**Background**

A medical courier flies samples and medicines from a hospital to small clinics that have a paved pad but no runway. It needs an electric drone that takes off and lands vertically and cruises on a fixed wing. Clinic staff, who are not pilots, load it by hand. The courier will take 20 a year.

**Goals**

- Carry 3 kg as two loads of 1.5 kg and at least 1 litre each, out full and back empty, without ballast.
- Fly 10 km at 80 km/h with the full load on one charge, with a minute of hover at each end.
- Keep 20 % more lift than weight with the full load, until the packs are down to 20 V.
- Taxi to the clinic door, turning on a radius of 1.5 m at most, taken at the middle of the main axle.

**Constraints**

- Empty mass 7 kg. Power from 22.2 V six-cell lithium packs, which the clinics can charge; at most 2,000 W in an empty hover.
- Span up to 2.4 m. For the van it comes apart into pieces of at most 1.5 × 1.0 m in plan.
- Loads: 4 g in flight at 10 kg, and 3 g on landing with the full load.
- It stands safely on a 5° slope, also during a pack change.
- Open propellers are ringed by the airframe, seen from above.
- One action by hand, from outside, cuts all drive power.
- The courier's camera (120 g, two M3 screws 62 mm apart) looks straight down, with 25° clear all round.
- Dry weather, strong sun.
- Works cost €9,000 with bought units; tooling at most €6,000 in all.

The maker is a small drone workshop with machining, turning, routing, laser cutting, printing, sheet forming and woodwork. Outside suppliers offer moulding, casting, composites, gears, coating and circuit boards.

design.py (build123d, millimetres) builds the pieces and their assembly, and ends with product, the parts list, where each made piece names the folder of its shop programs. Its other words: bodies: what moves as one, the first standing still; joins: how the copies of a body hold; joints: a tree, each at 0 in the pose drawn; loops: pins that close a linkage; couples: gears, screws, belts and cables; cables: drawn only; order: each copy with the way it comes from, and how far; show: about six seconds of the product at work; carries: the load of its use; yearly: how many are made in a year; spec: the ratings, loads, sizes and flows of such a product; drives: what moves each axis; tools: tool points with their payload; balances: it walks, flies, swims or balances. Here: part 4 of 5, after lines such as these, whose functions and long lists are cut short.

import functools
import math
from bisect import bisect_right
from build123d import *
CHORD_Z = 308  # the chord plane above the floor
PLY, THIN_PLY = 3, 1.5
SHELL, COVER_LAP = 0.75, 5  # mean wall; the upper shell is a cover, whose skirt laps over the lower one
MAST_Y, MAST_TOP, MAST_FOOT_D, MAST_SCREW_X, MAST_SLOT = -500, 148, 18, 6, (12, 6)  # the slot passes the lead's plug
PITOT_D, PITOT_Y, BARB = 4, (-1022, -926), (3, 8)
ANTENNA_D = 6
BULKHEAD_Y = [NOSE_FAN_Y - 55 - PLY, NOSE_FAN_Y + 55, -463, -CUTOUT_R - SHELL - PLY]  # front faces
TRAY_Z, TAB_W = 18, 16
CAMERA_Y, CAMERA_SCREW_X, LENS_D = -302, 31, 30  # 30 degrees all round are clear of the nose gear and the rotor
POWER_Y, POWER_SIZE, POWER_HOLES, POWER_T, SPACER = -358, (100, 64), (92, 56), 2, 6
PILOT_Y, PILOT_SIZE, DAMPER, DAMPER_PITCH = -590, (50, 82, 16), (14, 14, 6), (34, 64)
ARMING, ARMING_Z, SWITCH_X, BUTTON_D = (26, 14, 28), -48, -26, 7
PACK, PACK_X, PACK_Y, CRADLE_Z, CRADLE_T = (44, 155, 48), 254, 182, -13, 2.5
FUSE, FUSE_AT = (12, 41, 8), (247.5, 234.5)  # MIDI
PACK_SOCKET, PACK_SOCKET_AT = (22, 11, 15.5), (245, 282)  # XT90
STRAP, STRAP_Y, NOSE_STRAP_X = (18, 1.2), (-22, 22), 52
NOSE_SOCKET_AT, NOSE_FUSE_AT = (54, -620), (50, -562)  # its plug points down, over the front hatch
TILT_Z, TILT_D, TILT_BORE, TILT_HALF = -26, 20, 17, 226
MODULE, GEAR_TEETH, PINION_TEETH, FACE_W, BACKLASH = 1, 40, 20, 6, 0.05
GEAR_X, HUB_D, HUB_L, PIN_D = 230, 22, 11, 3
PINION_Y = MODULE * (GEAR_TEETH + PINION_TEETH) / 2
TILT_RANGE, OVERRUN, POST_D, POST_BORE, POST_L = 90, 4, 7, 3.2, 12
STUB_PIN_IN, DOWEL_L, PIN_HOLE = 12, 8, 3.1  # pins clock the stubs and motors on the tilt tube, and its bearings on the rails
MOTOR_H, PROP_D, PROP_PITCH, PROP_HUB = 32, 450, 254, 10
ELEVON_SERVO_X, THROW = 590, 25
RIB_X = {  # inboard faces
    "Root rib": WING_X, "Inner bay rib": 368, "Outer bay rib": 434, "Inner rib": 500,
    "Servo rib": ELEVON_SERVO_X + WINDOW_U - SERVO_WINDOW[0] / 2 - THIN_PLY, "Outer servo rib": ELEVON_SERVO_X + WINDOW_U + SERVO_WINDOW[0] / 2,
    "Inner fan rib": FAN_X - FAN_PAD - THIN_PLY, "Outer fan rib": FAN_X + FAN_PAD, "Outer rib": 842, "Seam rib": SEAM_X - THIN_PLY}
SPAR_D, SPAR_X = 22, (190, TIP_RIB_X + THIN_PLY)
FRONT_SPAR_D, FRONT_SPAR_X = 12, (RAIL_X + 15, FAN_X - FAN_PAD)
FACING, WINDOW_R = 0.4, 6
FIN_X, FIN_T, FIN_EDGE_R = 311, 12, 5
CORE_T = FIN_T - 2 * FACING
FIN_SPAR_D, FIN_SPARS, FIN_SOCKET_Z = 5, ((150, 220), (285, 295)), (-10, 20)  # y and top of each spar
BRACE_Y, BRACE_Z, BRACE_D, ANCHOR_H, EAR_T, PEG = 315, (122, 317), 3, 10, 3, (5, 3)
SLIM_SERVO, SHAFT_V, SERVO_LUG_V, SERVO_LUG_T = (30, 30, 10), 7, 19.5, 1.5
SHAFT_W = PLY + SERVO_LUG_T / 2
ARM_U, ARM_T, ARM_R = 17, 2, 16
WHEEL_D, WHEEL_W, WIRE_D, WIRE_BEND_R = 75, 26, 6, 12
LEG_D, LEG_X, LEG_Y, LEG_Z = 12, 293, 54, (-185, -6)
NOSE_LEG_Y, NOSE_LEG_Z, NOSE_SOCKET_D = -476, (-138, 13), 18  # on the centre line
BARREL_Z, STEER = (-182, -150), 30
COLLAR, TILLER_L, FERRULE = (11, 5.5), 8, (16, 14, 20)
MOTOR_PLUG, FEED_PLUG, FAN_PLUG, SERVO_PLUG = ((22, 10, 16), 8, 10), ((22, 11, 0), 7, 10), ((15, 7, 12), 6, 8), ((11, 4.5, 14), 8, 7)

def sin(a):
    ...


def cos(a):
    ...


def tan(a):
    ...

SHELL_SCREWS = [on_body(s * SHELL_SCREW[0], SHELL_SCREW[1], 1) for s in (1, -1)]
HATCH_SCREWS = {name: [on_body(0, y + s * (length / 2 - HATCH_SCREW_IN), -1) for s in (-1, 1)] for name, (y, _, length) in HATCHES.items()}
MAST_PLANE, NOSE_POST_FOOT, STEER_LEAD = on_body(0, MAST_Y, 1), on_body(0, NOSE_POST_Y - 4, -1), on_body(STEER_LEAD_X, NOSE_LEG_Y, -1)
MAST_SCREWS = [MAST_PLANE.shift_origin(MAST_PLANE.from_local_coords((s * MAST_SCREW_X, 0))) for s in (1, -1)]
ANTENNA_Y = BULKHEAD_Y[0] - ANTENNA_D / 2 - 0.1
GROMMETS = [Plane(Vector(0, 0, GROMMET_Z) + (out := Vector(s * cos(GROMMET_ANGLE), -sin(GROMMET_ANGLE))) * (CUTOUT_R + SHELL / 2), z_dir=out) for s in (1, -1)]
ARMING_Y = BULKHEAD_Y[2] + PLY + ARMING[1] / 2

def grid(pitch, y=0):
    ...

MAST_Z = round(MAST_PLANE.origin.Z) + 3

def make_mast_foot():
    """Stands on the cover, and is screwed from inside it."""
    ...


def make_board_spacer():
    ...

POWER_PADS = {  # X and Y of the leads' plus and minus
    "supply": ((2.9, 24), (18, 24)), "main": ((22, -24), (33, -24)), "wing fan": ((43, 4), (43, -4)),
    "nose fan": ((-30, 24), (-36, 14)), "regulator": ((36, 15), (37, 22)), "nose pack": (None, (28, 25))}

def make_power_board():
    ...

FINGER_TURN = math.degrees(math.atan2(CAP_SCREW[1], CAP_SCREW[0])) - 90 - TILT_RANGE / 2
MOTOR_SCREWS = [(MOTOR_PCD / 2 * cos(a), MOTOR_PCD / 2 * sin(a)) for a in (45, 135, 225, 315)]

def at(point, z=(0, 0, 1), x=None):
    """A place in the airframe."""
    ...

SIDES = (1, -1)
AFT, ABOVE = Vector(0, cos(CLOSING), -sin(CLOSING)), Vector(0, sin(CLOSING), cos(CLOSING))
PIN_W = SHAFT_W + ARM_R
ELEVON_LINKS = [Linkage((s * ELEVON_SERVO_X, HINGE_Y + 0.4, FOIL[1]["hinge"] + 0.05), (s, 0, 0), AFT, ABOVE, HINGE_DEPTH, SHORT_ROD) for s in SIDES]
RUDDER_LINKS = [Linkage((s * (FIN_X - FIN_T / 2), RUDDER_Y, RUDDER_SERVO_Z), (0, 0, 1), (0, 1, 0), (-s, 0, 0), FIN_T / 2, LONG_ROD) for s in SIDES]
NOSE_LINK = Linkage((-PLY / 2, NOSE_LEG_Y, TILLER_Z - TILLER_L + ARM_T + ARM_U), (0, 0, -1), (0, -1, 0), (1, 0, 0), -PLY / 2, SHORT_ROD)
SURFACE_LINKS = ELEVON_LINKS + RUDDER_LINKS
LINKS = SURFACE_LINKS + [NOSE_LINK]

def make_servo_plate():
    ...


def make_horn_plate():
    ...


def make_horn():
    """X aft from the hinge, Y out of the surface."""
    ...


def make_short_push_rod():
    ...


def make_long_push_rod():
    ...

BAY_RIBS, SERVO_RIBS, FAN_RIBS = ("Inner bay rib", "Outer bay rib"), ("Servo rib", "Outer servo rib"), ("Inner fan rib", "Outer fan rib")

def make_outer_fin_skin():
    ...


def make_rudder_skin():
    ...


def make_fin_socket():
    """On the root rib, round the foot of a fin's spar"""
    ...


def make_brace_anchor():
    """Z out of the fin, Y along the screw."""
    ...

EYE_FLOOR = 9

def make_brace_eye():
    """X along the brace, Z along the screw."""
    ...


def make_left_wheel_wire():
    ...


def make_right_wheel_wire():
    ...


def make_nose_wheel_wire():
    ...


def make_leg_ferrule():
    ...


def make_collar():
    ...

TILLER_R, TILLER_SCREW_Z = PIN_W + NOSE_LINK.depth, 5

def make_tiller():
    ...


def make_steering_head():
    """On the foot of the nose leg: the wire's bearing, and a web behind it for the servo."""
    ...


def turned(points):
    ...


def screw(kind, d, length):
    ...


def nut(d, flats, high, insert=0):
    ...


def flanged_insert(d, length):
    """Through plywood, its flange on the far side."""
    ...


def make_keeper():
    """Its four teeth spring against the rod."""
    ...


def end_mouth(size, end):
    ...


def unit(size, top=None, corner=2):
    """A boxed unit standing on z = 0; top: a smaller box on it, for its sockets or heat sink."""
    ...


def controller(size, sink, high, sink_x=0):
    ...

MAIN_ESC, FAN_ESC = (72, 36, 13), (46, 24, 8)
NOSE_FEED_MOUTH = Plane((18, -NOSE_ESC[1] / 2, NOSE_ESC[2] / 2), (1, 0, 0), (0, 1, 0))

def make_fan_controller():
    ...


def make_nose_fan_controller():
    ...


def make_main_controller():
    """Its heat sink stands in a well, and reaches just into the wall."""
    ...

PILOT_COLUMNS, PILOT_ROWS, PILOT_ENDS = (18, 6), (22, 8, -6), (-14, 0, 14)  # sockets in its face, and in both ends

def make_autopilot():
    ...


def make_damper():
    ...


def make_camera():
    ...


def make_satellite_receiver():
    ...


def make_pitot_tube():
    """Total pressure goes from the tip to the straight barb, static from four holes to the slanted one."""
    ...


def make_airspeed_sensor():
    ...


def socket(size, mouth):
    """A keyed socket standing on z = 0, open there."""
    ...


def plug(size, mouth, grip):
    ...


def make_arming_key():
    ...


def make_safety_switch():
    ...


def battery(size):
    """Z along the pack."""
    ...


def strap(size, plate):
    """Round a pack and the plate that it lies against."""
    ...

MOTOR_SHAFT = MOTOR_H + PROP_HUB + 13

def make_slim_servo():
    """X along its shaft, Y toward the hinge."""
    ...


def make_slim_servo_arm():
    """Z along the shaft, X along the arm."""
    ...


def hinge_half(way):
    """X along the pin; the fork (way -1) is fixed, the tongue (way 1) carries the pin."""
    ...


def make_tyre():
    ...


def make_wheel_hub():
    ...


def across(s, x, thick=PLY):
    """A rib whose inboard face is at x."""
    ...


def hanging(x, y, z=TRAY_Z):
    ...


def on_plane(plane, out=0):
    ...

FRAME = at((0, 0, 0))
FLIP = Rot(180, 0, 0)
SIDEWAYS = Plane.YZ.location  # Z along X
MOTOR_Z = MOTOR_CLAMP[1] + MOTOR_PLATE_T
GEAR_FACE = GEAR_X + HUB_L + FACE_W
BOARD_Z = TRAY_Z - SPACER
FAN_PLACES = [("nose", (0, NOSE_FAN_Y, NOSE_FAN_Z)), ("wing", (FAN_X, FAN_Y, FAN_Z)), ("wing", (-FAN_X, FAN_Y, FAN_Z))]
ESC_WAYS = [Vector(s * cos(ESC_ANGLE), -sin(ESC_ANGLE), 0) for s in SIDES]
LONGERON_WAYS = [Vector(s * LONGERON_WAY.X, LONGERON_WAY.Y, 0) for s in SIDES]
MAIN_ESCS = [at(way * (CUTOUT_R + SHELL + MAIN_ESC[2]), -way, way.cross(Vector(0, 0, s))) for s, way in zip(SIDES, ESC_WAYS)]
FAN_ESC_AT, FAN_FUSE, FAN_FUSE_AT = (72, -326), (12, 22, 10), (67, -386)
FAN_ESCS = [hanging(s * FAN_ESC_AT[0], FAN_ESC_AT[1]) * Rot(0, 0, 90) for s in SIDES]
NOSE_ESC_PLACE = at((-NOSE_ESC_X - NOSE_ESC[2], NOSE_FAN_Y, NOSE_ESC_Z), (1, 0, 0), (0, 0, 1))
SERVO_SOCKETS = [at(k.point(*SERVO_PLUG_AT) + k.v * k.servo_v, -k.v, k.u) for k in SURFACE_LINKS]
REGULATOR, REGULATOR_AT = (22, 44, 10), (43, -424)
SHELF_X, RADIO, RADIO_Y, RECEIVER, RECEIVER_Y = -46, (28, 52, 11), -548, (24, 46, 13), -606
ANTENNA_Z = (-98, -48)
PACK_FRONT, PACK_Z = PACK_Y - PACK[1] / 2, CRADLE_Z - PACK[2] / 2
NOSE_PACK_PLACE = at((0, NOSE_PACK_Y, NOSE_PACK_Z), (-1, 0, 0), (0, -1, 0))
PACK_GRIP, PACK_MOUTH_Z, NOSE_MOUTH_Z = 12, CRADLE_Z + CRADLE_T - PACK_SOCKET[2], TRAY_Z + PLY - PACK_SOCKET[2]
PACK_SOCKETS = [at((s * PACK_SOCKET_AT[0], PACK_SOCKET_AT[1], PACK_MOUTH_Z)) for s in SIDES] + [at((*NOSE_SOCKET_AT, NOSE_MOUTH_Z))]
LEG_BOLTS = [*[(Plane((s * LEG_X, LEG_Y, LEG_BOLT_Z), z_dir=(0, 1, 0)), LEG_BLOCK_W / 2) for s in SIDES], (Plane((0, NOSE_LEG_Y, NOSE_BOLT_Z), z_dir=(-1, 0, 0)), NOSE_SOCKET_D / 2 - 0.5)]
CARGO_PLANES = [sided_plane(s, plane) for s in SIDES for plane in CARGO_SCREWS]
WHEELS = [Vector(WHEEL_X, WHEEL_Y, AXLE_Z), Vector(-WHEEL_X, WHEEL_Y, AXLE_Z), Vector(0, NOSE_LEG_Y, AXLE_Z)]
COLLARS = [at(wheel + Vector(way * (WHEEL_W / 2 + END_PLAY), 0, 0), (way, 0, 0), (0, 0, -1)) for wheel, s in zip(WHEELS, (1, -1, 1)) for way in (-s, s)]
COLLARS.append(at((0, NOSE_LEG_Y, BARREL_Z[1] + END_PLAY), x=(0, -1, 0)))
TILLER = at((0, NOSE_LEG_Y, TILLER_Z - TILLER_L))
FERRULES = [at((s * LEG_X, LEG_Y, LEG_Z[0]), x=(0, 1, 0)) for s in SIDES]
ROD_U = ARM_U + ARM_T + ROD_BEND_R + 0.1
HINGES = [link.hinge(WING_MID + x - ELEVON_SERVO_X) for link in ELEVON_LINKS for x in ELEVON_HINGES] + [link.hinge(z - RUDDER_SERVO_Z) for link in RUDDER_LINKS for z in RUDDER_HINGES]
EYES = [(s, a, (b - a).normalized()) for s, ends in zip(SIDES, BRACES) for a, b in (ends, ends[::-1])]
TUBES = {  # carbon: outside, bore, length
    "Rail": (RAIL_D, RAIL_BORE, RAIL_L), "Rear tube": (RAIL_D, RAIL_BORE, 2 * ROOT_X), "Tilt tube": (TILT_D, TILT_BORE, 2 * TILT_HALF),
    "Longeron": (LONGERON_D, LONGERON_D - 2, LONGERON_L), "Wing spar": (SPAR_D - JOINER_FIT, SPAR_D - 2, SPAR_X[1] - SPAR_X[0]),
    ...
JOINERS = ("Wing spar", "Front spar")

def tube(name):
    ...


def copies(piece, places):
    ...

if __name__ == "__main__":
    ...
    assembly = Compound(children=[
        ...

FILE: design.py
        *copies(make_outer_fin_skin(), [across(s, FIN_X + CORE_T / 2, FACING) for s in SIDES]),  # Outer fin skin
        *copies(make_rudder_skin(), [across(s, x, FACING) for s in SIDES for x in (FIN_X - FIN_T / 2, FIN_X + CORE_T / 2)]),  # Rudder skin
        *copies(tube("Front fin spar"), [at((s * FIN_X, FIN_SPARS[0][0], FIN_SOCKET_Z[0])) for s in SIDES]),  # Front fin spar
        *copies(tube("Rear fin spar"), [at((s * FIN_X, FIN_SPARS[1][0], FIN_SOCKET_Z[0])) for s in SIDES]),  # Rear fin spar
        *copies(make_fin_socket(), [at((s * FIN_X, y, 0), x=(s, 0, 0)) for s in SIDES for y, _ in FIN_SPARS]),  # Fin socket
        *copies(make_brace_anchor(), [at((s * (FIN_X - FIN_T / 2), BRACE_Y, z), (-s, 0, 0), (0, 0, 1)) for s in SIDES for z in BRACE_Z]),  # Brace anchor
        *copies(tube("Brace"), [at(point + way * EYE_FLOOR, way) for _, point, way in EYES[::2]]),  # Brace
        *copies(make_brace_eye(), [at(point, (0, 1, 0), way) for _, point, way in EYES]),  # Brace eye
        *copies(screw("cap", 2, 8), [at(point + Vector(0, s * EAR_T / 2, 0), (0, s, 0)) for s, point, _ in EYES]),  # Brace screw
        *copies(nut(2, 4, 1.6), [at(point - Vector(0, s * EAR_T * 1.5, 0), (0, -s, 0)) for s, point, _ in EYES]),  # Brace nut

        *copies(hinge_half(-1), HINGES),  # Hinge fork
        *copies(hinge_half(1), HINGES),  # Hinge tongue
        *copies(make_servo_plate(), [k.lying(0, k.servo_v, 0, PLY) for k in SURFACE_LINKS]),  # Servo plate
        *copies(make_horn_plate(), [k.lying(ARM_U + ARM_T / 2, 0, 0, PLY) for k in SURFACE_LINKS]),  # Horn plate
        *copies(make_horn(), [at(k.point(ARM_U + ARM_T * (k.v.cross(k.w).dot(k.u) < 0), 0, 0), k.v.cross(k.w), k.v) for k in SURFACE_LINKS]),  # Horn
        *copies(make_slim_servo(), [k.lying(0, k.servo_v, SHAFT_W) for k in LINKS]),  # Servo
        *copies(make_slim_servo_arm(), [at(k.point(ARM_U, -k.rod, SHAFT_W), k.u, k.w) for k in LINKS]),  # Servo arm
        *copies(socket(*SERVO_PLUG[:2]), SERVO_SOCKETS),  # Servo socket
        *copies(plug(*SERVO_PLUG), SERVO_SOCKETS),  # Servo plug
        *copies(screw("cap", 2, 8), [at(k.point(0, k.servo_v + s * SERVO_LUG_V, PLY + SERVO_LUG_T), k.w) for k in LINKS for s in SIDES]),  # Servo screw
        *copies(nut(2, 4, 1.6), [at(k.point(0, k.servo_v + s * SERVO_LUG_V, 0), -k.w, k.u) for k in LINKS for s in SIDES]),  # Servo nut
        *copies(make_short_push_rod(), [k.lying(ROD_U, 0, PIN_W) for k in (*ELEVON_LINKS, NOSE_LINK)]),  # Short push rod
        *copies(make_long_push_rod(), [k.lying(ROD_U, 0, PIN_W) for k in RUDDER_LINKS]),  # Long push rod
        *copies(make_keeper(), [at(k.point(ARM_U - 0.1, v, PIN_W), -k.u) for k in LINKS for v in (0, -k.rod)]),  # Keeper

        *copies(tube("Main leg"), [at((s * LEG_X, LEG_Y, LEG_Z[0])) for s in SIDES]),  # Main leg
        at((0, NOSE_LEG_Y, NOSE_LEG_Z[0]), x=(0, 1, 0)) * tube("Nose leg"),  # Nose leg-1
        *copies(screw("cap", 3, 25), [on_plane(plane, half) for plane, half in LEG_BOLTS]),  # Leg bolt
        *copies(nut(3, 5.5, 2.4, 1.6), [on_plane(plane, -half) * FLIP for plane, half in LEG_BOLTS]),  # Leg nut
        *copies(make_leg_ferrule(), FERRULES),  # Leg ferrule
        *copies(screw("set", 3, 5), [place * Pos(WIRE_D / 2 + 5, 0, -FERRULE[1] / 2) * SIDEWAYS for place in FERRULES]),  # Ferrule screw
        at((LEG_X, LEG_Y, 0)) * make_left_wheel_wire(),  # Left wheel wire-1
        at((-LEG_X, LEG_Y, 0)) * make_right_wheel_wire(),  # Right wheel wire-1
        at((0, NOSE_LEG_Y, 0)) * make_nose_wheel_wire(),  # Nose wheel wire-1
        at((0, NOSE_LEG_Y, 0)) * make_steering_head(),  # Steering head-1
        TILLER * make_tiller(),  # Tiller-1
        *copies(make_collar(), COLLARS),  # Collar

        *copies(screw("set", 3, 3), [place * Pos(WIRE_D / 2 + 3, 0, COLLAR[1] / 2) * SIDEWAYS for place in COLLARS]
                + [TILLER * Rot(0, 0, 180) * Pos(WIRE_D / 2 + 3, 0, TILLER_SCREW_Z) * SIDEWAYS]),  # Collar screw
        *copies(make_tyre(), [at(wheel, (1, 0, 0)) for wheel in WHEELS]),  # Tyre
        *copies(make_wheel_hub(), [at(wheel, (1, 0, 0)) for wheel in WHEELS]),  # Wheel hub

        *copies(battery(PACK), [at((s * PACK_X, PACK_FRONT, PACK_Z), (0, 1, 0), (1, 0, 0)) for s in SIDES]),  # Battery
        *copies(socket(PACK_SOCKET, 8), PACK_SOCKETS),  # Battery socket
        *copies(plug(PACK_SOCKET, 8, PACK_GRIP), PACK_SOCKETS),  # Battery plug
        *copies(unit(FUSE), [at((s * FUSE_AT[0], FUSE_AT[1], CRADLE_Z + CRADLE_T)) for s in SIDES]),  # Main fuse
        at((*NOSE_FUSE_AT, TRAY_Z + PLY)) * unit(FUSE),  # Nose fuse-1
        at((-NOSE_FUSE_AT[0], NOSE_FUSE_AT[1], TRAY_Z + PLY)) * unit(FUSE),  # Nose fan fuse-1
        *copies(unit(FAN_FUSE), [hanging(s * FAN_FUSE_AT[0], FAN_FUSE_AT[1]) for s in SIDES]),  # Wing fan fuse
        NOSE_PACK_PLACE * Pos(0, 0, -PACK[1] / 2) * battery(PACK),  # Nose battery-1
        *copies(strap(PACK, CRADLE_T), [NOSE_PACK_PLACE * Pos(0, CRADLE_T / 2, s * NOSE_STRAP_X) for s in SIDES]),  # Nose strap
        *copies(strap(PACK, CRADLE_T), [at((s * PACK_X, PACK_Y + y, PACK_Z + CRADLE_T / 2), (0, 1, 0), (1, 0, 0)) for s in SIDES for y in STRAP_Y]),  # Strap
        hanging(0, POWER_Y, BOARD_Z) * make_power_board(),  # Power board-1
        *copies(make_board_spacer(), [hanging(*hole) for hole in grid(POWER_HOLES, POWER_Y)]),  # Board spacer
        *copies(screw("cap", 3, 12), [hanging(*hole, BOARD_Z - POWER_T) for hole in grid(POWER_HOLES, POWER_Y)]),  # Board screw
        *copies(flanged_insert(3, 6), [at((*hole, TRAY_Z)) for hole in grid(POWER_HOLES, POWER_Y)]),  # Board insert
        *copies(make_main_controller(), MAIN_ESCS),  # Main controller
        *copies(make_fan_controller(), FAN_ESCS),  # Fan controller
        NOSE_ESC_PLACE * make_nose_fan_controller(),  # Nose fan controller-1
        *copies(plug(*FEED_PLUG), [*[place * end_mouth(MAIN_ESC, 1).location for place in MAIN_ESCS], NOSE_ESC_PLACE * NOSE_FEED_MOUTH.location]),  # Feed plug
        *copies(plug(*FAN_PLUG), [place * end_mouth(FAN_ESC, 1).location for place in FAN_ESCS]),  # Fan feed plug
        hanging(*REGULATOR_AT) * controller(REGULATOR, (18, 32), 3),  # Servo regulator-1
        *copies(make_damper(), [hanging(*spot) for spot in grid(DAMPER_PITCH, PILOT_Y)]),  # Damper
        hanging(0, PILOT_Y, TRAY_Z - DAMPER[2]) * make_autopilot(),  # Autopilot-1
        hanging(SHELF_X, RADIO_Y) * unit(RADIO),  # Telemetry radio-1
        hanging(SHELF_X, RECEIVER_Y) * unit(RECEIVER, (18, 8, 3)),  # Receiver-1
        at((0, BULKHEAD_Y[0], 0), (0, -1, 0), (1, 0, 0)) * make_airspeed_sensor(),  # Airspeed sensor-1
        at((0, ANTENNA_Y, ANTENNA_Z[0])) * turned([(0, 0), (2, 0), (ANTENNA_D / 2, 3), (ANTENNA_D / 2, ANTENNA_Z[1] - ANTENNA_Z[0]), (0, ANTENNA_Z[1] - ANTENNA_Z[0])]),  # Antenna-1
        at((0, PITOT_Y[0], 0), (0, 1, 0), (1, 0, 0)) * make_pitot_tube(),  # Pitot tube-1
        FRAME * make_mast_foot(),  # Mast foot-1
        *copies(screw("tapping", 2.2, 6.5), [on_plane(p, -SHELL - 0.36) * FLIP for p in MAST_SCREWS]),  # Mast screw
        at((0, MAST_Y, MAST_Z)) * tube("Mast"),  # Mast-1
        at((0, MAST_Y, MAST_TOP)) * make_satellite_receiver(),  # Satellite receiver-1
        at((0, ARMING_Y, ARMING_Z)) * socket(ARMING, 10),  # Arming socket-1
        at((0, ARMING_Y, ARMING_Z)) * make_arming_key(),  # Arming key-1
        at((SWITCH_X, ARMING_Y, ARMING_Z)) * make_safety_switch(),  # Safety switch-1
        hanging(0, CAMERA_Y) * make_camera(),  # Camera-1
        *copies(flanged_insert(3, 6), [at((s * CAMERA_SCREW_X, CAMERA_Y, TRAY_Z)) for s in SIDES]),  # Camera insert
        *copies(screw("cap", 3, 8), [hanging(s * CAMERA_SCREW_X, CAMERA_Y, TRAY_Z - 2) for s in SIDES]),  # Camera screw
    ])


# ---- The product

def xyz(point):
    return [round(c, 3) for c in Vector(point) + Vector(0, 0, CHORD_Z)]


def way(direction):
    return [round(c, 5) for c in Vector(direction)]


def named(piece, *numbers):
    return [f"{piece}-{n}" for n in numbers or (1,)]


def made(material, finish, *names):
    return {name: {"folder": name.lower().replace(" ", "_"), "material": material, "finish": finish} for name in names}


def bought(what, finish, material, grams, **more):
    return {"bought": what, "finish": finish, "material": material, "grams": grams, **more}


def thread(male, d, pitch, a, b):
    return {"male": male, "d": d, "pitch": pitch, "from": list(a), "to": list(b)}


HANDS = ("Left", "Right")
MOTOR = "brushless outrunner motor 58 mm, 350 rpm/V, 22.2 V 1600 W"
NOSE_FAN, WING_FAN = "ducted fan 80 mm with brushless motor, 22.2 V 1100 W", "ducted fan 70 mm with brushless motor, 22.2 V 400 W"
TILT_SERVO, SERVO = "digital servo 40 x 20, metal gears, 7.4 V, 4.4 N m, 270 degrees", "digital wing servo 30 x 30 x 10, metal gears, 7.4 V, 0.95 N m"
SHAFT_THREAD = [thread(True, 5, 0.8, (0, 0, 0), (0, 0, 5))]

pieces = {
    **made("ASA", "white plastic", "Upper shell", "Lower shell", "Cutout wall", *[f"{hand} {half} tip" for hand in HANDS for half in ("upper", "lower")]),
    **made("PA12", "white plastic", "Front hatch", "Rear hatch", "Front hatch rim", "Rear hatch rim", "Nose cap", "Nose duct", "Nose post", "Tray post", "Keel node", "Fork node", "Fin socket",
           *[f"{hand} {what}" for hand in HANDS for what in ("shell cleat", "arm cleat", "bay rim", "cargo tray")]),
    **made("PA12", "black plastic", "Fan ring", "Mast foot", "Brace anchor", "Brace eye", "Steering head"),
    **made("PA12", "grey plastic", "Left battery cradle", "Right battery cradle", "Nose cradle"),
    **made("plywood", "maple", "Nose bulkhead", "Fan bulkhead", "Gear bulkhead", "Fork bulkhead", "Avionics tray", "Payload tray", "Tray stringer",
           *list(RIB_X)[1:], "Outer tip rib", "Tip former", "Bay web", "Servo plate", "Horn plate"),
    **made("plywood", "white paint", "Arm end rib", "Arm side rib", "Root rib", "Tip rib", *[f"{hand} {what} skin" for hand in HANDS for what in ("nose", "upper", "lower")],
           "Upper elevon skin", "Lower elevon skin", "Inner fin skin", "Outer fin skin", "Rudder skin"),
    **made("spruce", "spruce", "Batten"),
    **made("spruce", "white paint", "Hinge spar"),
    **made("foam", "white foam", "Left elevon", "Right elevon", "Left fin", "Right fin", "Rudder"),
    **made("acetal (POM)", "black plastic", "Board spacer"),
    **made("ASA", "grey plastic", "Lead plate", "Horn"),
    **made("aluminium 6061-T6", "black anodised aluminium", "Bearing block", "Rail cap", "Leg block", "Corner clamp", "Bearing cap", "Servo bracket", "Motor clamp", "Motor plate", "Tiller"),
    **made("aluminium 7075-T6", "black anodised aluminium", "Stop arm", "Stop post"),
    **made("aluminium 7075-T6", "anodised aluminium", "Drive stub", "Encoder stub"),
    **made("aluminium 6061-T6", "anodised aluminium", "Leg ferrule"),
    **made("aluminium 6061-T6", "aluminium", "End washer", "Pinion washer"),
    **made("aluminium 7075-T6", "#1f8fb0 anodised aluminium", "Tilt gear"),
    **made("alloy steel 42CrMo4", "blackened steel", "Tilt pinion"),
    **made("brass C360", "brass", "Collar"),
    **made("stainless spring steel 301", "stainless steel", "Short push rod", "Long push rod"),
    **made("spring steel", "blackened steel", "Left wheel wire", "Right wheel wire", "Nose wheel wire"),
    **made("FR4", "green", "Power board", "Encoder board"),
    **{name: bought(f"carbon fibre {f'tube {d} x {inside}' if inside else f'rod {d}'}, {length:.0f} long" + ", centreless ground h9" * (name in JOINERS), "#1c1c1e plastic", "carbon fibre",
                    round(math.pi / 4 * (d * d - inside * inside) * length * 1.55e-3, 1)) for name, (d, inside, length) in TUBES.items()},
    **{name: {"bought": size} for name, size in {
        "Hatch screw": "ISO7380 M3x6", "Hatch insert": "INSERT M3x6", "Cargo screw": "ISO7380 M3x6", "Bay insert": "INSERT M3x6", "Leg bolt": "ISO4762 M3x25", "Leg nut": "ISO10511 M3",
        "Arm screw": "TAPPING 2.2x9.5", "Mast screw": "TAPPING 2.2x6.5", "Camera screw": "ISO4762 M3x8", "Shell screw": "TAPPING 2.9x9.5", "Fan screw": "TAPPING 2.2x9.5", "Servo screw": "ISO4762 M2x8",
        "Clamp screw": "ISO4762 M3x12", "Post screw": "ISO4762 M3x20", "Motor bolt": "ISO4762 M3x40", "Board screw": "ISO4762 M3x12", "Wing screw": "ISO4762 M4x12",
        "Brace screw": "ISO4762 M2x8", "End screw": "ISO7380 M4x10", "Motor screw": "ISO7380 M4x8", "Cap screw": "ISO7380 M3x8", "Pinion screw": "ISO7380 M3x8",
        "Encoder screw": "ISO7380 M3x6", "Tilt servo screw": "ISO7380 M3x6", "Ferrule screw": "ISO4026 M3x5", "Collar screw": "ISO4026 M3x3",
        "Motor nut": "ISO10511 M3", "Propeller nut": "ISO7040 M8", "Brace nut": "ISO4032 M2", "Servo nut": "ISO4032 M2",
        "Propeller washer": "ISO7089 M8", "Bearing inner ring": "BEARING 6901", "Bearing outer ring": "BEARING 6901"}.items()},
    "Magnet": bought("encoder magnet 6 x 2.5, N35, diametrically magnetised", "steel", "NdFeB", 0.5),
    "Motor stator": bought(MOTOR, "black paint", "aluminium", 170, threads=[thread(False, 4, 0.7, (*p, 0), (*p, 6.5)) for p in MOTOR_SCREWS]),
    "Motor bell": bought(MOTOR, "black paint", "steel", 110, threads=[thread(True, 8, 1.25, (0, 0, MOTOR_H + PROP_HUB - 2), (0, 0, MOTOR_SHAFT))]),
    "Upper propeller": bought("carbon propeller 450 x 254, right hand", "#6a6c6e plastic", "carbon fibre", 38),
    "Lower propeller": bought("carbon propeller 450 x 254, left hand", "#6a6c6e plastic", "carbon fibre", 38),
    "Nose fan housing": bought(NOSE_FAN, "black plastic", "PA6-GF30", 215),
    "Nose fan rotor": bought(NOSE_FAN, "black plastic", "PA6-GF30", 40, threads=SHAFT_THREAD),
    "Wing fan housing": bought(WING_FAN, "black plastic", "PA6-GF30", 95),
    "Wing fan rotor": bought(WING_FAN, "black plastic", "PA6-GF30", 25, threads=SHAFT_THREAD),
    "Spinner": bought("spinner nut M5", "aluminium", "aluminium", 3, threads=[thread(False, 5, 0.8, (0, 0, 0), (0, 0, 6))]),
    "Tilt servo": bought(TILT_SERVO, "black plastic", "aluminium", 70),
    "Tilt servo output": bought(TILT_SERVO, "steel", "steel", 3, threads=[thread(False, 3, 0.5, (0, 0, 5), (0, 0, -3))]),
    "Servo": bought(SERVO, "black plastic", "aluminium", 26),
    "Servo arm": bought(SERVO, "black plastic", "PA6-GF30", 2),
    "Hinge fork": bought("pinned hinge point 3 mm", "white plastic", "PA6", 0.15),
    "Hinge tongue": bought("pinned hinge point 3 mm", "white plastic", "PA6", 0.15),
    "Keeper": bought("toothed push-on retaining washer for a 2 mm rod", "blackened steel", "spring steel", 0.05),
    "Wing insert": bought("flanged threaded insert M4", "brass", "brass", 1.5, threads=[thread(False, 4, 0.7, (0, 0, 0), (0, 0, 7))]),
    **dict.fromkeys(("Camera insert", "Board insert"), bought("flanged threaded insert M3", "brass", "brass", 1, threads=[thread(False, 3, 0.5, (0, 0, 0), (0, 0, 6))])),
    **{name: bought(f"spring pin ISO 8752 3 x {length}", "stainless steel", "stainless spring steel 301", round(0.036 * length, 1))
       for name, length in (("Hub pin", HUB_D), ("Stub pin", TILT_D), ("Dowel", DOWEL_L))},
    "Tyre": bought("foam wheel 75 x 24, bore 6", "black rubber", "foam", 12),
    "Wheel hub": bought("foam wheel 75 x 24, bore 6", "light grey plastic", "PA6", 9),
    **dict.fromkeys(("Battery", "Nose battery"), bought("lithium polymer battery pack 6S 22.2 V 4 Ah 30C, with protection and thermistor", "white plastic", "lithium polymer", 585)),
    "Battery socket": bought("XT90 socket 90 A", "#b0303a plastic", "PA6", 6),
    **dict.fromkeys(("Battery plug", "Feed plug"), bought("XT90 plug 90 A", "#b0303a plastic", "PA6", 7)),
    **dict.fromkeys(("Main fuse", "Nose fuse"), bought("MIDI fuse 125 A 32 V, sleeved", "black plastic", "PA6", 7)),
    "Nose fan fuse": bought("MIDI fuse 60 A 32 V, sleeved", "black plastic", "PA6", 7),
    "Wing fan fuse": bought("mini blade fuse 25 A 32 V in its holder", "black plastic", "PA6", 3),
    "Motor socket": bought("keyed three-pole socket 90 A", "black plastic", "PA6", 6),
    "Motor plug": bought("keyed three-pole plug 90 A", "black plastic", "PA6", 6),
    "Fan socket": bought("MR30 socket 30 A", "dark grey plastic", "PA6", 1.5),
    "Fan plug": bought("MR30 plug 30 A", "dark grey plastic", "PA6", 1.5),
    "Fan feed plug": bought("XT30 plug 30 A", "#b0303a plastic", "PA6", 1.2),
    "Servo socket": bought("keyed three-pole socket 4 A, pitch 2.54", "black plastic", "PA6", 0.6),
    "Servo plug": bought("keyed three-pole plug 4 A, pitch 2.54", "black plastic", "PA6", 0.4),
    **dict.fromkeys(("Strap", "Nose strap"), bought("hook and loop strap 18 mm", "black fabric", "fabric", 4)),
    **dict.fromkeys(("Cable tie", "Socket tie", "Rail tie"), bought("cable tie 3.6 mm", "black plastic", "PA6", 0.4)),
    "Grommet": bought("grommet 26 x 22", "black rubber", "rubber", 1),
    "Belly grommet": bought("grommet 14 x 10", "black rubber", "rubber", 0.5),
    "Oval grommet": bought("oval grommet 38 x 14 for a 3 mm panel", "black rubber", "rubber", 1.2),
    "Wing socket": bought("latching socket, 3 power and 4 signal contacts, 35 A", "black plastic", "PA6", 4),
    "Wing plug": bought("latching plug, 3 power and 4 signal contacts, 35 A", "black plastic", "PA6", 4),
    "Arming socket": bought("anti-spark socket 250 A", "#d06018 plastic", "PA6", 14),
    "Arming key": bought("anti-spark loop key 250 A", "#d06018 plastic", "PA6", 14),
    "Safety switch": bought("lit safety push switch 3.3 V", "red plastic", "PA6", 3),
    "Main controller": bought("brushless motor controller 22.2 V 80 A", "light grey paint", "aluminium", 75),
    "Nose fan controller": bought("brushless motor controller 22.2 V 60 A", "dark grey paint", "aluminium", 38),
    "Fan controller": bought("brushless motor controller 22.2 V 30 A", "dark grey paint", "aluminium", 22),
    "Servo regulator": bought("switching regulator 22.2 V to 7.4 V 12 A", "dark grey paint", "aluminium", 22),
    "Autopilot": bought("flight controller board in its case, with inertial unit, barometer and 14 pulse outputs, 5 V 2.5 W", "black plastic", "ABS", 38),
    "Damper": bought("self-adhesive damping pad 14 x 14 x 6", "grey foam", "foam", 0.3),
    "Telemetry radio": bought("telemetry radio 920 MHz, 5 V 0.5 W", "dark grey plastic", "ABS", 14),
    "Receiver": bought("pilot's receiver 2.4 GHz, 5 V 0.5 W", "black plastic", "ABS", 12),
    "Airspeed sensor": bought("differential pressure sensor, 5 V", "black plastic", "ABS", 4),
    "Satellite receiver": bought("satellite receiver with compass, 5 V 0.3 W", "#3a3a40 plastic", "ABS", 24),
    "Antenna": bought("stub antenna 920 MHz", "black plastic", "TPU", 4),
    "Pitot tube": bought("pitot-static tube 4 x 96, with two barbs", "aluminium", "aluminium", 4),
    "Camera": bought("mapping camera, 5 V 2 W", "black plastic", "aluminium", 120),
}

SURFACES = ["left elevon", "right elevon", "left rudder", "right rudder", "nose steering"]
RODS = named("Short push rod", 1, 2) + named("Long push rod", 1, 2) + named("Short push rod", 3)
MOVING = ["Left elevon-1", "Right elevon-1", "Rudder-1", "Rudder-2"]
SKINS = [["Upper elevon skin-1", "Lower elevon skin-1"], ["Upper elevon skin-2", "Lower elevon skin-2"], named("Rudder skin", 1, 2), named("Rudder skin", 3, 4)]  # the horn's side first
FIXED = ["Hinge spar-1", "Hinge spar-2", "Left fin-1", "Right fin-1"]
HINGE_NUMBERS = [(1, 2, 3, 4), (5, 6, 7, 8), (9, 10, 11), (12, 13, 14)]
FAN_NAMES = ["nose fan", "left fan", "right fan"]
FAN_UNITS = [["Nose fan housing-1", "Nose fan rotor-1"], ["Wing fan housing-1", "Wing fan rotor-1"], ["Wing fan housing-2", "Wing fan rotor-2"]]
PROP_NAMES = ["upper propeller", "lower propeller"]
WHEEL_NAMES = ["left wheel", "right wheel", "nose wheel"]

bodies = {
    "frame": [],
    "rotor unit": ["Tilt tube-1", "Drive stub-1", "Encoder stub-1", "Tilt gear-1", "Stop arm-1", "End washer-1", "End screw-1", "Magnet-1",
                   *[c for piece in ("Hub pin", "Stub pin", "Bearing inner ring", "Motor clamp", "Motor plate", "Motor stator", "Motor socket", "Motor plug", "Cable tie", "Socket tie") for c in named(piece, 1, 2)],
                   *[c for piece in ("Motor bolt", "Motor nut") for c in named(piece, 1, 2, 3, 4)], *named("Dowel", 3, 4), *named("Motor screw", *range(1, 9))],
    "pinion": ["Tilt servo output-1", "Tilt pinion-1", "Pinion washer-1", "Pinion screw-1"],
    **{name: [f"{name.capitalize()}-1", f"Motor bell-{n}", f"Propeller washer-{n}", f"Propeller nut-{n}"] for n, name in enumerate(PROP_NAMES, 1)},
    **{name: [FAN_UNITS[k][1], f"Spinner-{k + 1}"] for k, name in enumerate(FAN_NAMES)},
    **{name: [MOVING[k], *SKINS[k], f"Horn plate-{k + 1}", f"Horn-{k + 1}", *named("Hinge tongue", *HINGE_NUMBERS[k])] for k, name in enumerate(SURFACES[:4])},
    "nose steering": ["Nose wheel wire-1", "Tiller-1", *named("Collar", 5, 6, 7), *named("Collar screw", 5, 6, 7, 8)],
    **{f"{name} arm": [f"Servo arm-{k + 1}"] for k, name in enumerate(SURFACES)},
    **{f"{name} rod": [RODS[k], *named("Keeper", 2 * k + 1, 2 * k + 2)] for k, name in enumerate(SURFACES)},
    **{name: [f"Wheel hub-{n}", f"Tyre-{n}"] for n, name in enumerate(WHEEL_NAMES, 1)},
}


def hinge(name, on, point, axis, travel=None, moves=None):
    return {"name": name, "type": "hinge", "on": on, "moves": moves or name, "at": xyz(point), "axis": way(axis), **({"range": travel} if travel else {})}


AXES = [(1, 0, 0), (1, 0, 0), (0, 0, 1), (0, 0, 1), (0, 0, 1)]
joints = [
    hinge("tilt", "frame", (0, 0, TILT_Z), (1, 0, 0), [0, TILT_RANGE], "rotor unit"),
    hinge("pinion", "frame", (FACE_W / 2 - GEAR_FACE, PINION_Y, TILT_Z), (1, 0, 0)),
    *[hinge(name, "rotor unit", (0, 0, TILT_Z + h * (MOTOR_Z + MOTOR_H)), (0, 0, h)) for h, name in zip(SIDES, PROP_NAMES)],
    *[hinge(name, "frame", point, (0, 0, 1)) for name, (_, point) in zip(FAN_NAMES, FAN_PLACES)],
    *[hinge(name, "frame", k.point(0, 0, -k.depth), axis, [-(throw := STEER if k is NOSE_LINK else THROW), throw]) for name, k, axis in zip(SURFACES, LINKS, AXES)],
    *[hinge(f"{name} arm", "frame", k.point(ARM_U, -k.rod, SHAFT_W), axis) for name, k, axis in zip(SURFACES, LINKS, AXES)],
    *[hinge(f"{name} rod", f"{name} arm", k.point(ARM_U + ARM_T / 2, -k.rod, PIN_W), axis) for name, k, axis in zip(SURFACES, LINKS, AXES)],
    *[hinge(name, on, wheel, (1, 0, 0)) for name, on, wheel in zip(WHEEL_NAMES, ("frame", "frame", "nose steering"), WHEELS)],
]


def joined(how, first, *others):
    return [[first, other, how] for other in others]


BULKHEADS = ["Nose bulkhead-1", "Fan bulkhead-1", "Gear bulkhead-1", "Fork bulkhead-1"]
RADIOS = ["Telemetry radio-1", "Receiver-1"]
COVER_FEET = ["Nose post-1", "Tray post-1", "Left arm cleat-1", "Right arm cleat-1"]
joins = [
    *joined("glue", "Lower shell-1", *BULKHEADS, "Cutout wall-1", "Nose duct-1", "Nose cap-1", *named("Arm end rib", 1, 2), *named("Arm side rib", 1, 2)),
    *joined("glue", "Lower shell-1", "Front hatch rim-1", "Rear hatch rim-1", "Belly grommet-1"), *joined("glue", "Upper shell-1", *COVER_FEET),
    *joined("press", "Front hatch rim-1", *named("Hatch insert", 1, 2)), *joined("press", "Rear hatch rim-1", *named("Hatch insert", 3, 4)),  # set in hot
    *joined("glue", "Nose duct-1", *BULKHEADS[:2]),
    *joined("glue", "Avionics tray-1", *BULKHEADS[1:3], *named("Tray stringer", 1, 2), "Nose cradle-1", "Battery socket-3"),
    *joined("glue", "Payload tray-1", *BULKHEADS[2:], *named("Tray stringer", 1, 2), *named("Camera insert", 1, 2), *named("Board insert", 1, 2, 3, 4)),
    *joined("glue", "Gear bulkhead-1", *named("Tray stringer", 1, 2)),
    # Electric units sit on mounting tape, the main and nose fan controllers in silicone; both are cut to change them, with the cover or a hatch off
    *joined("glue", "Avionics tray-1", "Nose fuse-1", "Nose fan fuse-1", *RADIOS, *named("Damper", 1, 2, 3, 4)), *joined("glue", "Autopilot-1", *named("Damper", 1, 2, 3, 4)),
    *joined("glue", "Payload tray-1", *named("Fan controller", 1, 2), *named("Wing fan fuse", 1, 2), "Servo regulator-1"),
    *joined("glue", "Cutout wall-1", *named("Main controller", 1, 2)), ["Nose duct-1", "Nose fan controller-1", "glue"],
    *joined("glue", "Keel node-1", "Gear bulkhead-1", *named("Longeron", 1, 2)),
    *joined("glue", "Fork bulkhead-1", *named("Longeron", 1, 2), "Left shell cleat-1", "Right shell cleat-1", "Cutout wall-1"),
    *joined("glue", "Gear bulkhead-1", "Arming socket-1", "Safety switch-1"),
    *joined("glue", "Mast-1", "Mast foot-1", "Satellite receiver-1"),
    *joined("glue", "Nose bulkhead-1", "Antenna-1", "Airspeed sensor-1"), ["Nose cap-1", "Pitot tube-1", "glue"], *joined("glue", "Steering head-1", "Nose leg-1", *named("Servo nut", 9, 10)),
    *joined("glue", "Tilt tube-1", "Drive stub-1", "Encoder stub-1"),
    *joined("clamp", "Tilt tube-1", *named("Motor clamp", 1, 2)), *joined("tie", "Tilt tube-1", *named("Cable tie", 1, 2), *named("Socket tie", 1, 2)),
    *joined("glue", "Cutout wall-1", *named("Grommet", 1, 2)),
    *joined("press", "Encoder stub-1", "Hub pin-1", "Stub pin-1"), *joined("press", "Drive stub-1", "Hub pin-2", "Stub pin-2"), ["Stop arm-1", "Hub pin-1", "press"], ["Tilt gear-1", "Hub pin-2", "press"],
    ["Encoder stub-1", "Magnet-1", "glue"],
    # Plugs hold by their sprung contacts, and are pulled by hand; straps close by hook and loop
    ["Arming socket-1", "Arming key-1", "press"], ["Battery socket-3", "Battery plug-3", "press"], *joined("press", "Nose fan controller-1", "Feed plug-3", "Motor plug-3"),
    *[[f"Servo socket-{n}", f"Servo plug-{n}", "press"] for n in (1, 2, 3, 4)],
    *[j for strap in named("Nose strap", 1, 2) for j in joined("tie", strap, "Nose battery-1", "Nose cradle-1")],
    *[j for k in range(4) for j in (*joined("glue", FIXED[k], *named("Hinge fork", *HINGE_NUMBERS[k])), *joined("glue", MOVING[k], *SKINS[k], *named("Hinge tongue", *HINGE_NUMBERS[k])),
                                    *joined("glue", f"Horn plate-{k + 1}", SKINS[k][0], f"Horn-{k + 1}"), *joined("glue", f"Servo plate-{k + 1}", *named("Servo nut", 2 * k + 1, 2 * k + 2)))],
    *[j for k, rod in enumerate(RODS) for j in joined("press", rod, *named("Keeper", 2 * k + 1, 2 * k + 2))],
]
for n, hand in enumerate(HANDS, 1):
    own = lambda *names: [f"{name}-{n}" for name in names]
    ribs, pair, fin_name = own(*RIB_X), (2 * n - 1, 2 * n), f"{hand} fin-1"
    joins += [
        *joined("glue", f"Fork node-{n}", f"Longeron-{n}", f"Rail-{n}"),
        *joined("glue", f"Rail-{n}", f"Arm end rib-{n}", f"{hand} battery cradle-1", f"Corner clamp-{n}"), *joined("tie", f"Rail-{n}", *named("Rail tie", *pair)),
        *joined("clamp", f"Rail-{n}", f"Bearing block-{n}", f"Rail cap-{n}", f"Leg block-{n}"), ["Rear tube-1", f"Corner clamp-{n}", "clamp"],
        [f"Rail cap-{n}", f"Dowel-{n}", "press"], [f"Motor clamp-{n}", f"Dowel-{n + 2}", "press"], [f"Socket tie-{n}", f"Motor socket-{n}", "tie"],
        *joined("glue", f"Arm end rib-{n}", f"Arm side rib-{n}", *named("Oval grommet", *pair)),
        *joined("glue", f"Leg ferrule-{n}", f"Main leg-{n}", f"{hand} wheel wire-1"),
        *joined("glue", f"Wing spar-{n}", *ribs, *own("Tip rib", "Outer tip rib")), *joined("glue", f"Front spar-{n}", *own(*[name for name, x in RIB_X.items() if x < FRONT_SPAR_X[1]])),
        *[j for strip in (f"Hinge spar-{n}", *named("Batten", *pair)) for j in joined("glue", strip, *ribs)],
        *joined("glue", f"Fan ring-{n}", *own(*FAN_RIBS)), *joined("glue", f"Tip rib-{n}", *own("Seam rib", "Tip former")),
        *joined("glue", f"Bay web-{n}", *own("Root rib", *BAY_RIBS, "Inner rib")), *joined("glue", f"{hand} bay rim-1", *own("Root rib", "Inner rib"), f"{hand} nose skin-1"),
        *joined("press", f"{hand} bay rim-1", *named("Bay insert", *range(4 * n - 3, 4 * n + 1))),  # set in hot
        *joined("glue", ribs[0], f"Wing socket-{n}", *named("Fin socket", *pair), *named("Wing insert", *pair)),
        *joined("glue", f"{hand} nose skin-1", *ribs, f"Bay web-{n}", *named("Batten", *pair)),
        *[j for half, batten in zip(("upper", "lower"), pair) for j in (
            *joined("glue", f"{hand} {half} skin-1", *ribs, f"Hinge spar-{n}", f"Batten-{batten}"), *joined("glue", f"{hand} {half} tip-1", *own("Tip rib", "Outer tip rib", "Tip former")))],
        *joined("glue", f"{hand} upper skin-1", *own("Servo plate", "Lead plate")), [f"{hand} upper tip-1", f"{hand} lower tip-1", "glue"],
        *joined("glue", f"Servo plate-{n}", *own(*SERVO_RIBS)), [f"Servo rib-{n}", f"Servo socket-{n}", "glue"], [f"Lead plate-{n}", f"Fan socket-{n}", "glue"],
        *joined("glue", fin_name, *own("Front fin spar", "Rear fin spar", "Inner fin skin", "Outer fin skin"), f"Servo socket-{n + 2}", *named("Brace anchor", *pair)),
        *joined("glue", f"Inner fin skin-{n}", f"Servo plate-{n + 2}", *named("Brace anchor", *pair)),
        [f"Front fin spar-{n}", f"Fin socket-{pair[0]}", "glue"], [f"Rear fin spar-{n}", f"Fin socket-{pair[1]}", "glue"],
        *joined("glue", f"Brace-{n}", *named("Brace eye", *pair)),
        *joined("glue", f"{hand} battery cradle-1", f"Battery socket-{n}", f"Main fuse-{n}"),
        *[[f"{what} socket-{n}", f"{what} plug-{n}", "press"] for what in ("Wing", "Battery", "Motor", "Fan")],  # plugged, the wing's with a latch
        [f"Main controller-{n}", f"Feed plug-{n}", "press"], *joined("press", f"Fan controller-{n}", f"Fan plug-{n + 2}", f"Fan feed plug-{n}"),
        *[j for strap in named("Strap", *pair) for j in joined("tie", strap, f"Battery-{n}", f"{hand} battery cradle-1")],  # hook and loop
    ]


def put(what, direction=None, travel=20):
    return {"put": [what] if isinstance(what, str) else list(what), **({"from": way(direction), "travel": travel} if direction else {})}


def group(name, *steps):
    return {"group": name, "steps": list(steps)}


X, Y, Z = Vector(1, 0, 0), Vector(0, 1, 0), Vector(0, 0, 1)


def surface_steps(k):
    """An elevon or rudder gets its skins, horn and hinges aside, and is then hung."""
    link, name = LINKS[k], SURFACES[k]
    return [group(name, put(MOVING[k]), put(SKINS[k][0], link.w), put(SKINS[k][1], -link.w), put(f"Horn plate-{k + 1}", link.w), put(f"Horn-{k + 1}", link.w),
                  *[put([f"Hinge fork-{n}", f"Hinge tongue-{n}"], -link.v) for n in HINGE_NUMBERS[k]]), put(f"@{name}", link.v, 30)]


def servo_steps(k):
    """On a wing or fin the plate goes on first, with its nuts bonded under it."""
    link = LINKS[k]
    nuts = put(named("Servo nut", 2 * k + 1, 2 * k + 2), -link.w, 5)
    seat = [nuts] if link is NOSE_LINK else [
        group(f"servo plug {k + 1}", put(f"Servo socket-{k + 1}"), put(f"Servo plug-{k + 1}", link.v, 10)), put(f"@servo plug {k + 1}", link.w),
        group(f"servo plate {k + 1}", put(f"Servo plate-{k + 1}"), nuts), put(f"@servo plate {k + 1}", link.w)]
    return [*seat, put([f"Servo-{k + 1}", f"Servo arm-{k + 1}"], link.w), put(named("Servo screw", 2 * k + 1, 2 * k + 2), link.w, 10),
            put(RODS[k], link.u, 12), put(named("Keeper", 2 * k + 1, 2 * k + 2), -link.u, 5)]


def fan_steps(k, screws):
    return [put(FAN_UNITS[k], Z, 130), put(f"Spinner-{k + 1}", Z, 50), put(named("Fan screw", *screws), Z, 50)]


def wheel_steps(n, out):
    return [put(f"Collar-{2 * n - 1}", out, 45), put(f"Collar screw-{2 * n - 1}", -Z, 6), put([f"Wheel hub-{n}", f"Tyre-{n}"], out, 45),
            put(f"Collar-{2 * n}", out, 12), put(f"Collar screw-{2 * n}", -Z, 6)]


def wing_steps(n):
    hand, out, pair, four = HANDS[n - 1], X * SIDES[n - 1], (2 * n - 1, 2 * n), range(4 * n - 3, 4 * n + 1)
    slide = lambda *names: [put(f"{name}-{n}", out, SPAR_X[1] - RIB_X[name] + 10) for name in names]
    return [group(f"{hand} wing", put(f"Root rib-{n}"), put(named("Wing insert", *pair), out), put(f"Wing socket-{n}", out), put(named("Fin socket", *pair), out),
                  put(f"Wing spar-{n}", out, 130), put(f"Front spar-{n}", out, 40), *slide(*BAY_RIBS, "Inner rib", *SERVO_RIBS, FAN_RIBS[0]), put(f"Fan ring-{n}", Z, 60),
                  *slide(FAN_RIBS[1], "Outer rib", "Seam rib"), put(f"Bay web-{n}", -Z, 80), put(f"Batten-{pair[0]}", Z), put(f"Batten-{pair[1]}", -Z),
                  put(f"Hinge spar-{n}", Y), put(f"Tip rib-{n}", out, 100), put(f"Outer tip rib-{n}", out), put(f"Tip former-{n}", Z, 40),
                  group(f"{hand} nose skin", put(f"{hand} nose skin-1"), put(f"{hand} bay rim-1", Y, 240), *[put(f"Bay insert-{k}", CARGO_PLANES[k - 1].z_dir) for k in four]),
                  put(f"@{hand} nose skin", -Y, 280),
                  *[put(f"{hand} {half} {what}-1", Z * up, 80) for what in ("skin", "tip") for half, up in (("lower", -1), ("upper", 1))],
                  put(f"Lead plate-{n}", Z), group(f"fan plug {n}", put(f"Fan socket-{n}"), put(f"Fan plug-{n}", AFT, 8)), put(f"@fan plug {n}", Z),
                  *fan_steps(n, (2 * n + 2, 2 * n + 3)), *surface_steps(n - 1), *servo_steps(n - 1),
                  group(f"{hand} fin", put(f"{hand} fin-1"), put(f"Outer fin skin-{n}", out), put(f"Inner fin skin-{n}", -out), put([f"Front fin spar-{n}", f"Rear fin spar-{n}"], -out),
                        put(named("Brace anchor", *pair), -out), *surface_steps(n + 1), *servo_steps(n + 1)), put(f"@{hand} fin", Z, 70)),
            put(f"@{hand} wing", out, 130), put(named("Wing screw", *pair), -out), put(f"Wing plug-{n}", -out, 15),
            put(f"{hand} cargo tray-1", -Z, 40), *[put(f"Cargo screw-{k}", CARGO_PLANES[k - 1].z_dir) for k in four]]


def leg_bolt_steps(n):
    axis = LEG_BOLTS[n - 1][0].z_dir
    return [put(f"Leg bolt-{n}", axis, 30), put(f"Leg nut-{n}", -axis, 10)]


def main_leg_steps(n):
    hand = HANDS[n - 1]
    return [group(f"{hand} leg", put(f"Main leg-{n}"), put(f"Leg ferrule-{n}", -Z, 30), put(f"{hand} wheel wire-1", -Z, 40), put(f"Ferrule screw-{n}", Y, 10),
                  *wheel_steps(n, X * SIDES[n - 1])), put(f"@{hand} leg", -Z, 40), *leg_bolt_steps(n)]


# Machine screws without a locknut take medium threadlocker, save those of hatches, cargo trays and wings. The legs' wires take retaining compound, which heat frees.
order = [
    put("Gear bulkhead-1"), put("Keel node-1", -Y), put("Avionics tray-1", -Y), put("Fan bulkhead-1", -Y), put("Nose duct-1", -Y), put("Nose bulkhead-1", -Y),
    put("Payload tray-1", Y), put(named("Tray stringer", 1, 2), Y, 480), put("Fork bulkhead-1", Y), *[put(f"Longeron-{n}", -LONGERON_WAYS[n - 1], 330) for n in (1, 2)],
    *[put(f"Fork node-{n}", -LONGERON_WAYS[n - 1], 50) for n in (1, 2)], put(named("Rail", 1, 2), Y, 70), put(["Left shell cleat-1", "Right shell cleat-1"], Z, 40),
    put("Cutout wall-1", Y, 260), *[step for n in (1, 2) for step in (put(f"Main controller-{n}", ESC_WAYS[n - 1], 6), put(f"Feed plug-{n}", ESC_WAYS[n - 1].cross(Z * SIDES[n - 1]), 9),
                                                             put(f"Grommet-{n}", -GROMMETS[n - 1].z_dir, 6))],
    put(named("Arm end rib", 1, 2), Y, 340), put(named("Oval grommet", 1, 2, 3, 4), Y, 8), put("Arm side rib-1", X), put("Arm side rib-2", -X),
    put(["Battery socket-3", "Nose fuse-1", "Nose fan fuse-1", *named("Camera insert", 1, 2), *named("Board insert", 1, 2, 3, 4)], Z, 70),
    put(named("Board spacer", 1, 2, 3, 4), -Z), put("Power board-1", -Z, 90), put(named("Board screw", 1, 2, 3, 4), -Z, 90),
    put([*named("Fan controller", 1, 2), *named("Wing fan fuse", 1, 2), "Servo regulator-1", "Nose cradle-1", *RADIOS, *named("Damper", 1, 2, 3, 4)], -Z, 110), put("Autopilot-1", -Z, 110),
    put(named("Fan plug", 3, 4), Y, 8), put(named("Fan feed plug", 1, 2), -Y, 8), put("Nose fan controller-1", -X, 8), put("Feed plug-3", Y, 9),
    put(["Arming socket-1", "Safety switch-1"], -Z, 50), put(["Antenna-1", "Airspeed sensor-1"], -Y),
    group("belly", put("Lower shell-1"), put(["Front hatch rim-1", "Rear hatch rim-1"], Z, 100), put("Belly grommet-1", -Z, 6),
          *[put(f"Hatch insert-{n}", plane.z_dir) for n, plane in enumerate(sum(HATCH_SCREWS.values(), []), 1)]),
    put("@belly", -Z, 120), group("probe", put("Nose cap-1"), put("Pitot tube-1", Y, 80)), put("@probe", Z, 40),
    *fan_steps(0, (1, 2, 3)), {"put": ["Motor plug-3"], "path": [[12, 0, 0], [0, 0, -90]]},
    group("tilt unit", put("Tilt tube-1"), put("Motor clamp-1", X, 200), put("Motor clamp-2", -X, 200), put("Encoder stub-1", X, 35), put("Drive stub-1", -X, 35), put("Magnet-1", X), put("Stop arm-1", X, 45), put("Tilt gear-1", -X, 45),
          put("Hub pin-1", (0, -sin(FINGER_TURN), cos(FINGER_TURN)), 30), put("Hub pin-2", Z, 30), put([*named("Stub pin", 1, 2), *named("Dowel", 3, 4)], Z, 30),
          *[step for n, up in ((1, Z), (2, -Z)) for step in (
              group(f"motor {n}", put(f"Motor plate-{n}"), put([f"Motor stator-{n}", f"Motor bell-{n}"], up), put(named("Motor screw", *range(4 * n - 3, 4 * n + 1)), -up)),
              put(f"@motor {n}", up))],
          put(named("Motor bolt", 1, 2, 3, 4), Z, 50), put(named("Motor nut", 1, 2, 3, 4), -Z), put("Motor socket-1", Z), put("Motor socket-2", -Z),
          {"put": [*named("Cable tie", 1, 2), *named("Socket tie", 1, 2)], "in_place": "tied"}, put("Motor plug-1", -X, 10), put("Motor plug-2", X, 10),
          group("encoder block", put("Bearing block-1"), put(["Bearing inner ring-1", "Bearing outer ring-1"], -X), put("Bearing cap-1", -X), put(named("Cap screw", 1, 2), -X),
                put(named("Stop post", 1, 2), -X), put(named("Post screw", 1, 2), -X, 30), put("Encoder board-1", X), put(named("Encoder screw", 1, 2), X)),
          put("@encoder block", X, 40),
          group("drive block", put("Bearing block-2"), put(["Bearing inner ring-2", "Bearing outer ring-2"], X), put("Servo bracket-1", X), put(named("Cap screw", 3, 4, 5, 6), X),
                put(["Tilt servo-1", "Tilt servo output-1"], -X, 50), put(named("Tilt servo screw", 1, 2, 3, 4), -X, 40)),
          put("@drive block", -X, 40), put("End washer-1", -X), put("End screw-1", -X), put("Tilt pinion-1", X), put("Pinion washer-1", X), put("Pinion screw-1", X)),
    put("@tilt unit", -Z, 110), put(named("Rail cap", 1, 2), Z), put(named("Dowel", 1, 2), Z), put(named("Leg block", 1, 2), Y, 270), put([f"{hand} battery cradle-1" for hand in HANDS], Y, 210),
    group("rear frame", put("Rear tube-1"), put("Corner clamp-1", X, 60), put("Corner clamp-2", -X, 60)), put("@rear frame", Y, 40),
    put(named("Clamp screw", *range(1, 15)), Z), {"put": named("Rail tie", 1, 2, 3, 4), "in_place": "tied"}, *main_leg_steps(1), *main_leg_steps(2),
    group("nose gear", put("Nose wheel wire-1"), put("Tiller-1", Z, 60), put("Collar screw-8", -X, 6), put("Steering head-1", Z, 50), put("Collar-7", Z, 45), put("Collar screw-7", -Y, 12),
          put("Nose leg-1", Z, 35), *servo_steps(4), *wheel_steps(3, X)), put("@nose gear", -Z, 100), *leg_bolt_steps(3),
    group("mast", put("Mast foot-1"), put("Mast-1", Z), put("Satellite receiver-1", Z)),  # its lead is threaded before the plug's housing is clipped on

    group("cover", put("Upper shell-1"), put(COVER_FEET, -Z, 80), put("@mast", Z), put(named("Mast screw", 1, 2), -MAST_PLANE.z_dir, 10)), put("@cover", Z, 120),
    *[put(f"Shell screw-{n}", plane.z_dir) for n, plane in enumerate((*SHELL_SCREWS, NOSE_POST_FOOT), 1)], put("Shell screw-4", -Z, 90), put(named("Arm screw", 1, 2), Y, 12),
    *wing_steps(1), *wing_steps(2),
    *[step for n, s in enumerate(SIDES, 1) for step in (
        group(f"brace {n}", put(f"Brace-{n}"), *[put(f"Brace eye-{k + 1}", -EYES[k][2]) for k in (2 * n - 2, 2 * n - 1)]), put(f"@brace {n}", Y * s),
        put(named("Brace screw", 2 * n - 1, 2 * n), Y * s), put(named("Brace nut", 2 * n - 1, 2 * n), -Y * s))],
    put("Camera-1", -Z, 86), put(named("Camera screw", 1, 2), -Z, 86),
    put("Nose battery-1", -Z, 110), {"put": named("Nose strap", 1, 2), "in_place": "wound"}, put("Battery plug-3", -Z, 90),
    put("Front hatch-1", -Z, 40), put("Rear hatch-1", -Z, 40), *[put(f"Hatch screw-{n}", plane.z_dir) for n, plane in enumerate(sum(HATCH_SCREWS.values(), []), 1)],
    put(named("Battery", 1, 2), -Z, 80), {"put": named("Strap", 1, 2, 3, 4), "in_place": "wound"},
    put(named("Main fuse", 1, 2), Z), put(named("Battery socket", 1, 2), -Z), put(named("Battery plug", 1, 2), -Z, 12),
    *[step for n, up in ((1, Z), (2, -Z)) for step in (put(f"{PROP_NAMES[n - 1].capitalize()}-1", up, 40), put(f"Propeller washer-{n}", up), put(f"Propeller nut-{n}", up))],
    put("Arming key-1", -Z, 30),
]

# Thrust on full packs: propellers 113 N together, nose fan 20 N, wing fans 9 N each; with 3 kg in the bays the hover takes 101 N of the first and 7 N of the second
# Rails
#   22.2 V, 12 Ah, 85 A in the hover, 135 A with 3 kg and 235 A at most: three equal packs in parallel, always all three, so 78 A each, or 118 A with one pack lost, through an XT90, a 125 A fuse and 6 mm2;
#     plus through the arming key and the board's shunts, minus to the board
#   7.4 V, 12 A: servo regulator, behind a 10 A fuse on the board, to the autopilot's servo rail and so to all six servos
#   5 V, 3 A: the power board's converter, behind a 2 A fuse, to the autopilot, and from it to sensors, radios and camera
# Drivers and inputs; leads are soldered at the power board, and plugged at their other end
#   main motors, 72 A each: main controllers; 6 mm2 from the board; three phases of 6 mm2 in a braid, through a grommet and a slack loop to a socket on the tilt tube
#   nose fan, 50 A: its controller in the outlet; 6 mm2 from the board, behind a 60 A fuse; three phases of 4 mm2
#   wing fans, 18 A each: fan controllers; 2.5 mm2 from the board, behind a 25 A fuse each; three phases of 1.5 mm2, through the wing plug to a socket beside the fan
#   five controllers, six servos: the autopilot's pulse outputs; elevon and rudder servos through the wing plugs, to a socket under each servo
#   tilt encoder, airspeed sensor, satellite receiver, radio, receiver, camera, the board's current and voltage: one lead each to the autopilot
#   stop: pulling the arming key cuts every drive; the safety switch blocks the pulse outputs; the pilot's receiver stops all five motors


def cable(d, colour, *corners):
    """Straight runs between the corners, joined by bends of four diameters. A corner is a point on the frame, or a body and a point."""
    owners, points = zip(*[(c[0], Vector(c[1])) if isinstance(c[0], str) else ("frame", Vector(c)) for c in corners])
    runs = [b - a for a, b in zip(points, points[1:])]
    reach = [0] + [4 * d * tan(a.get_angle(b) / 2) for a, b in zip(runs, runs[1:])] + [0]
    room = [run.length / (a + b + 0.5) for run, a, b in zip(runs, reach, reach[1:])]
    through = [[owners[0], xyz(points[0]), way(runs[0].normalized())]]
    for k in range(1, len(runs)):
        for s, run in (-1, runs[k - 1].normalized()), (1, runs[k].normalized()):
            through.append([owners[k], xyz(points[k] + run * s * reach[k] * min(1, room[k - 1], room[k])), way(run)])
    return {"d": d, "finish": f"{colour} rubber", "through": through + [[owners[-1], xyz(points[-1]), way(runs[-1].normalized())]]}


def sided(s, *corners):
    return [(c[0], (s * c[1][0], *c[1][1:])) if isinstance(c[0], str) else (s * c[0], *c[1:]) for c in corners]


def to_pad(name, pole, z):
    """Up into the power board from the height z."""
    x, y = POWER_PADS[name][pole]
    return [(x, POWER_Y - y, z), (x, POWER_Y - y, BOARD_Z - POWER_T)]


def to_pilot(row, column):
    """Through the gear bulkhead, each lead in its own lane, and up into a socket."""
    lane, z, x, y = 47 + 6 * row, -21 - 8 * column, PILOT_COLUMNS[column], PILOT_Y + PILOT_ROWS[row]
    return [(lane, -440, z), (lane, y, z), (x, y, z), (x, y, PILOT_Z - PILOT_SIZE[2] / 2 + 1.5)]
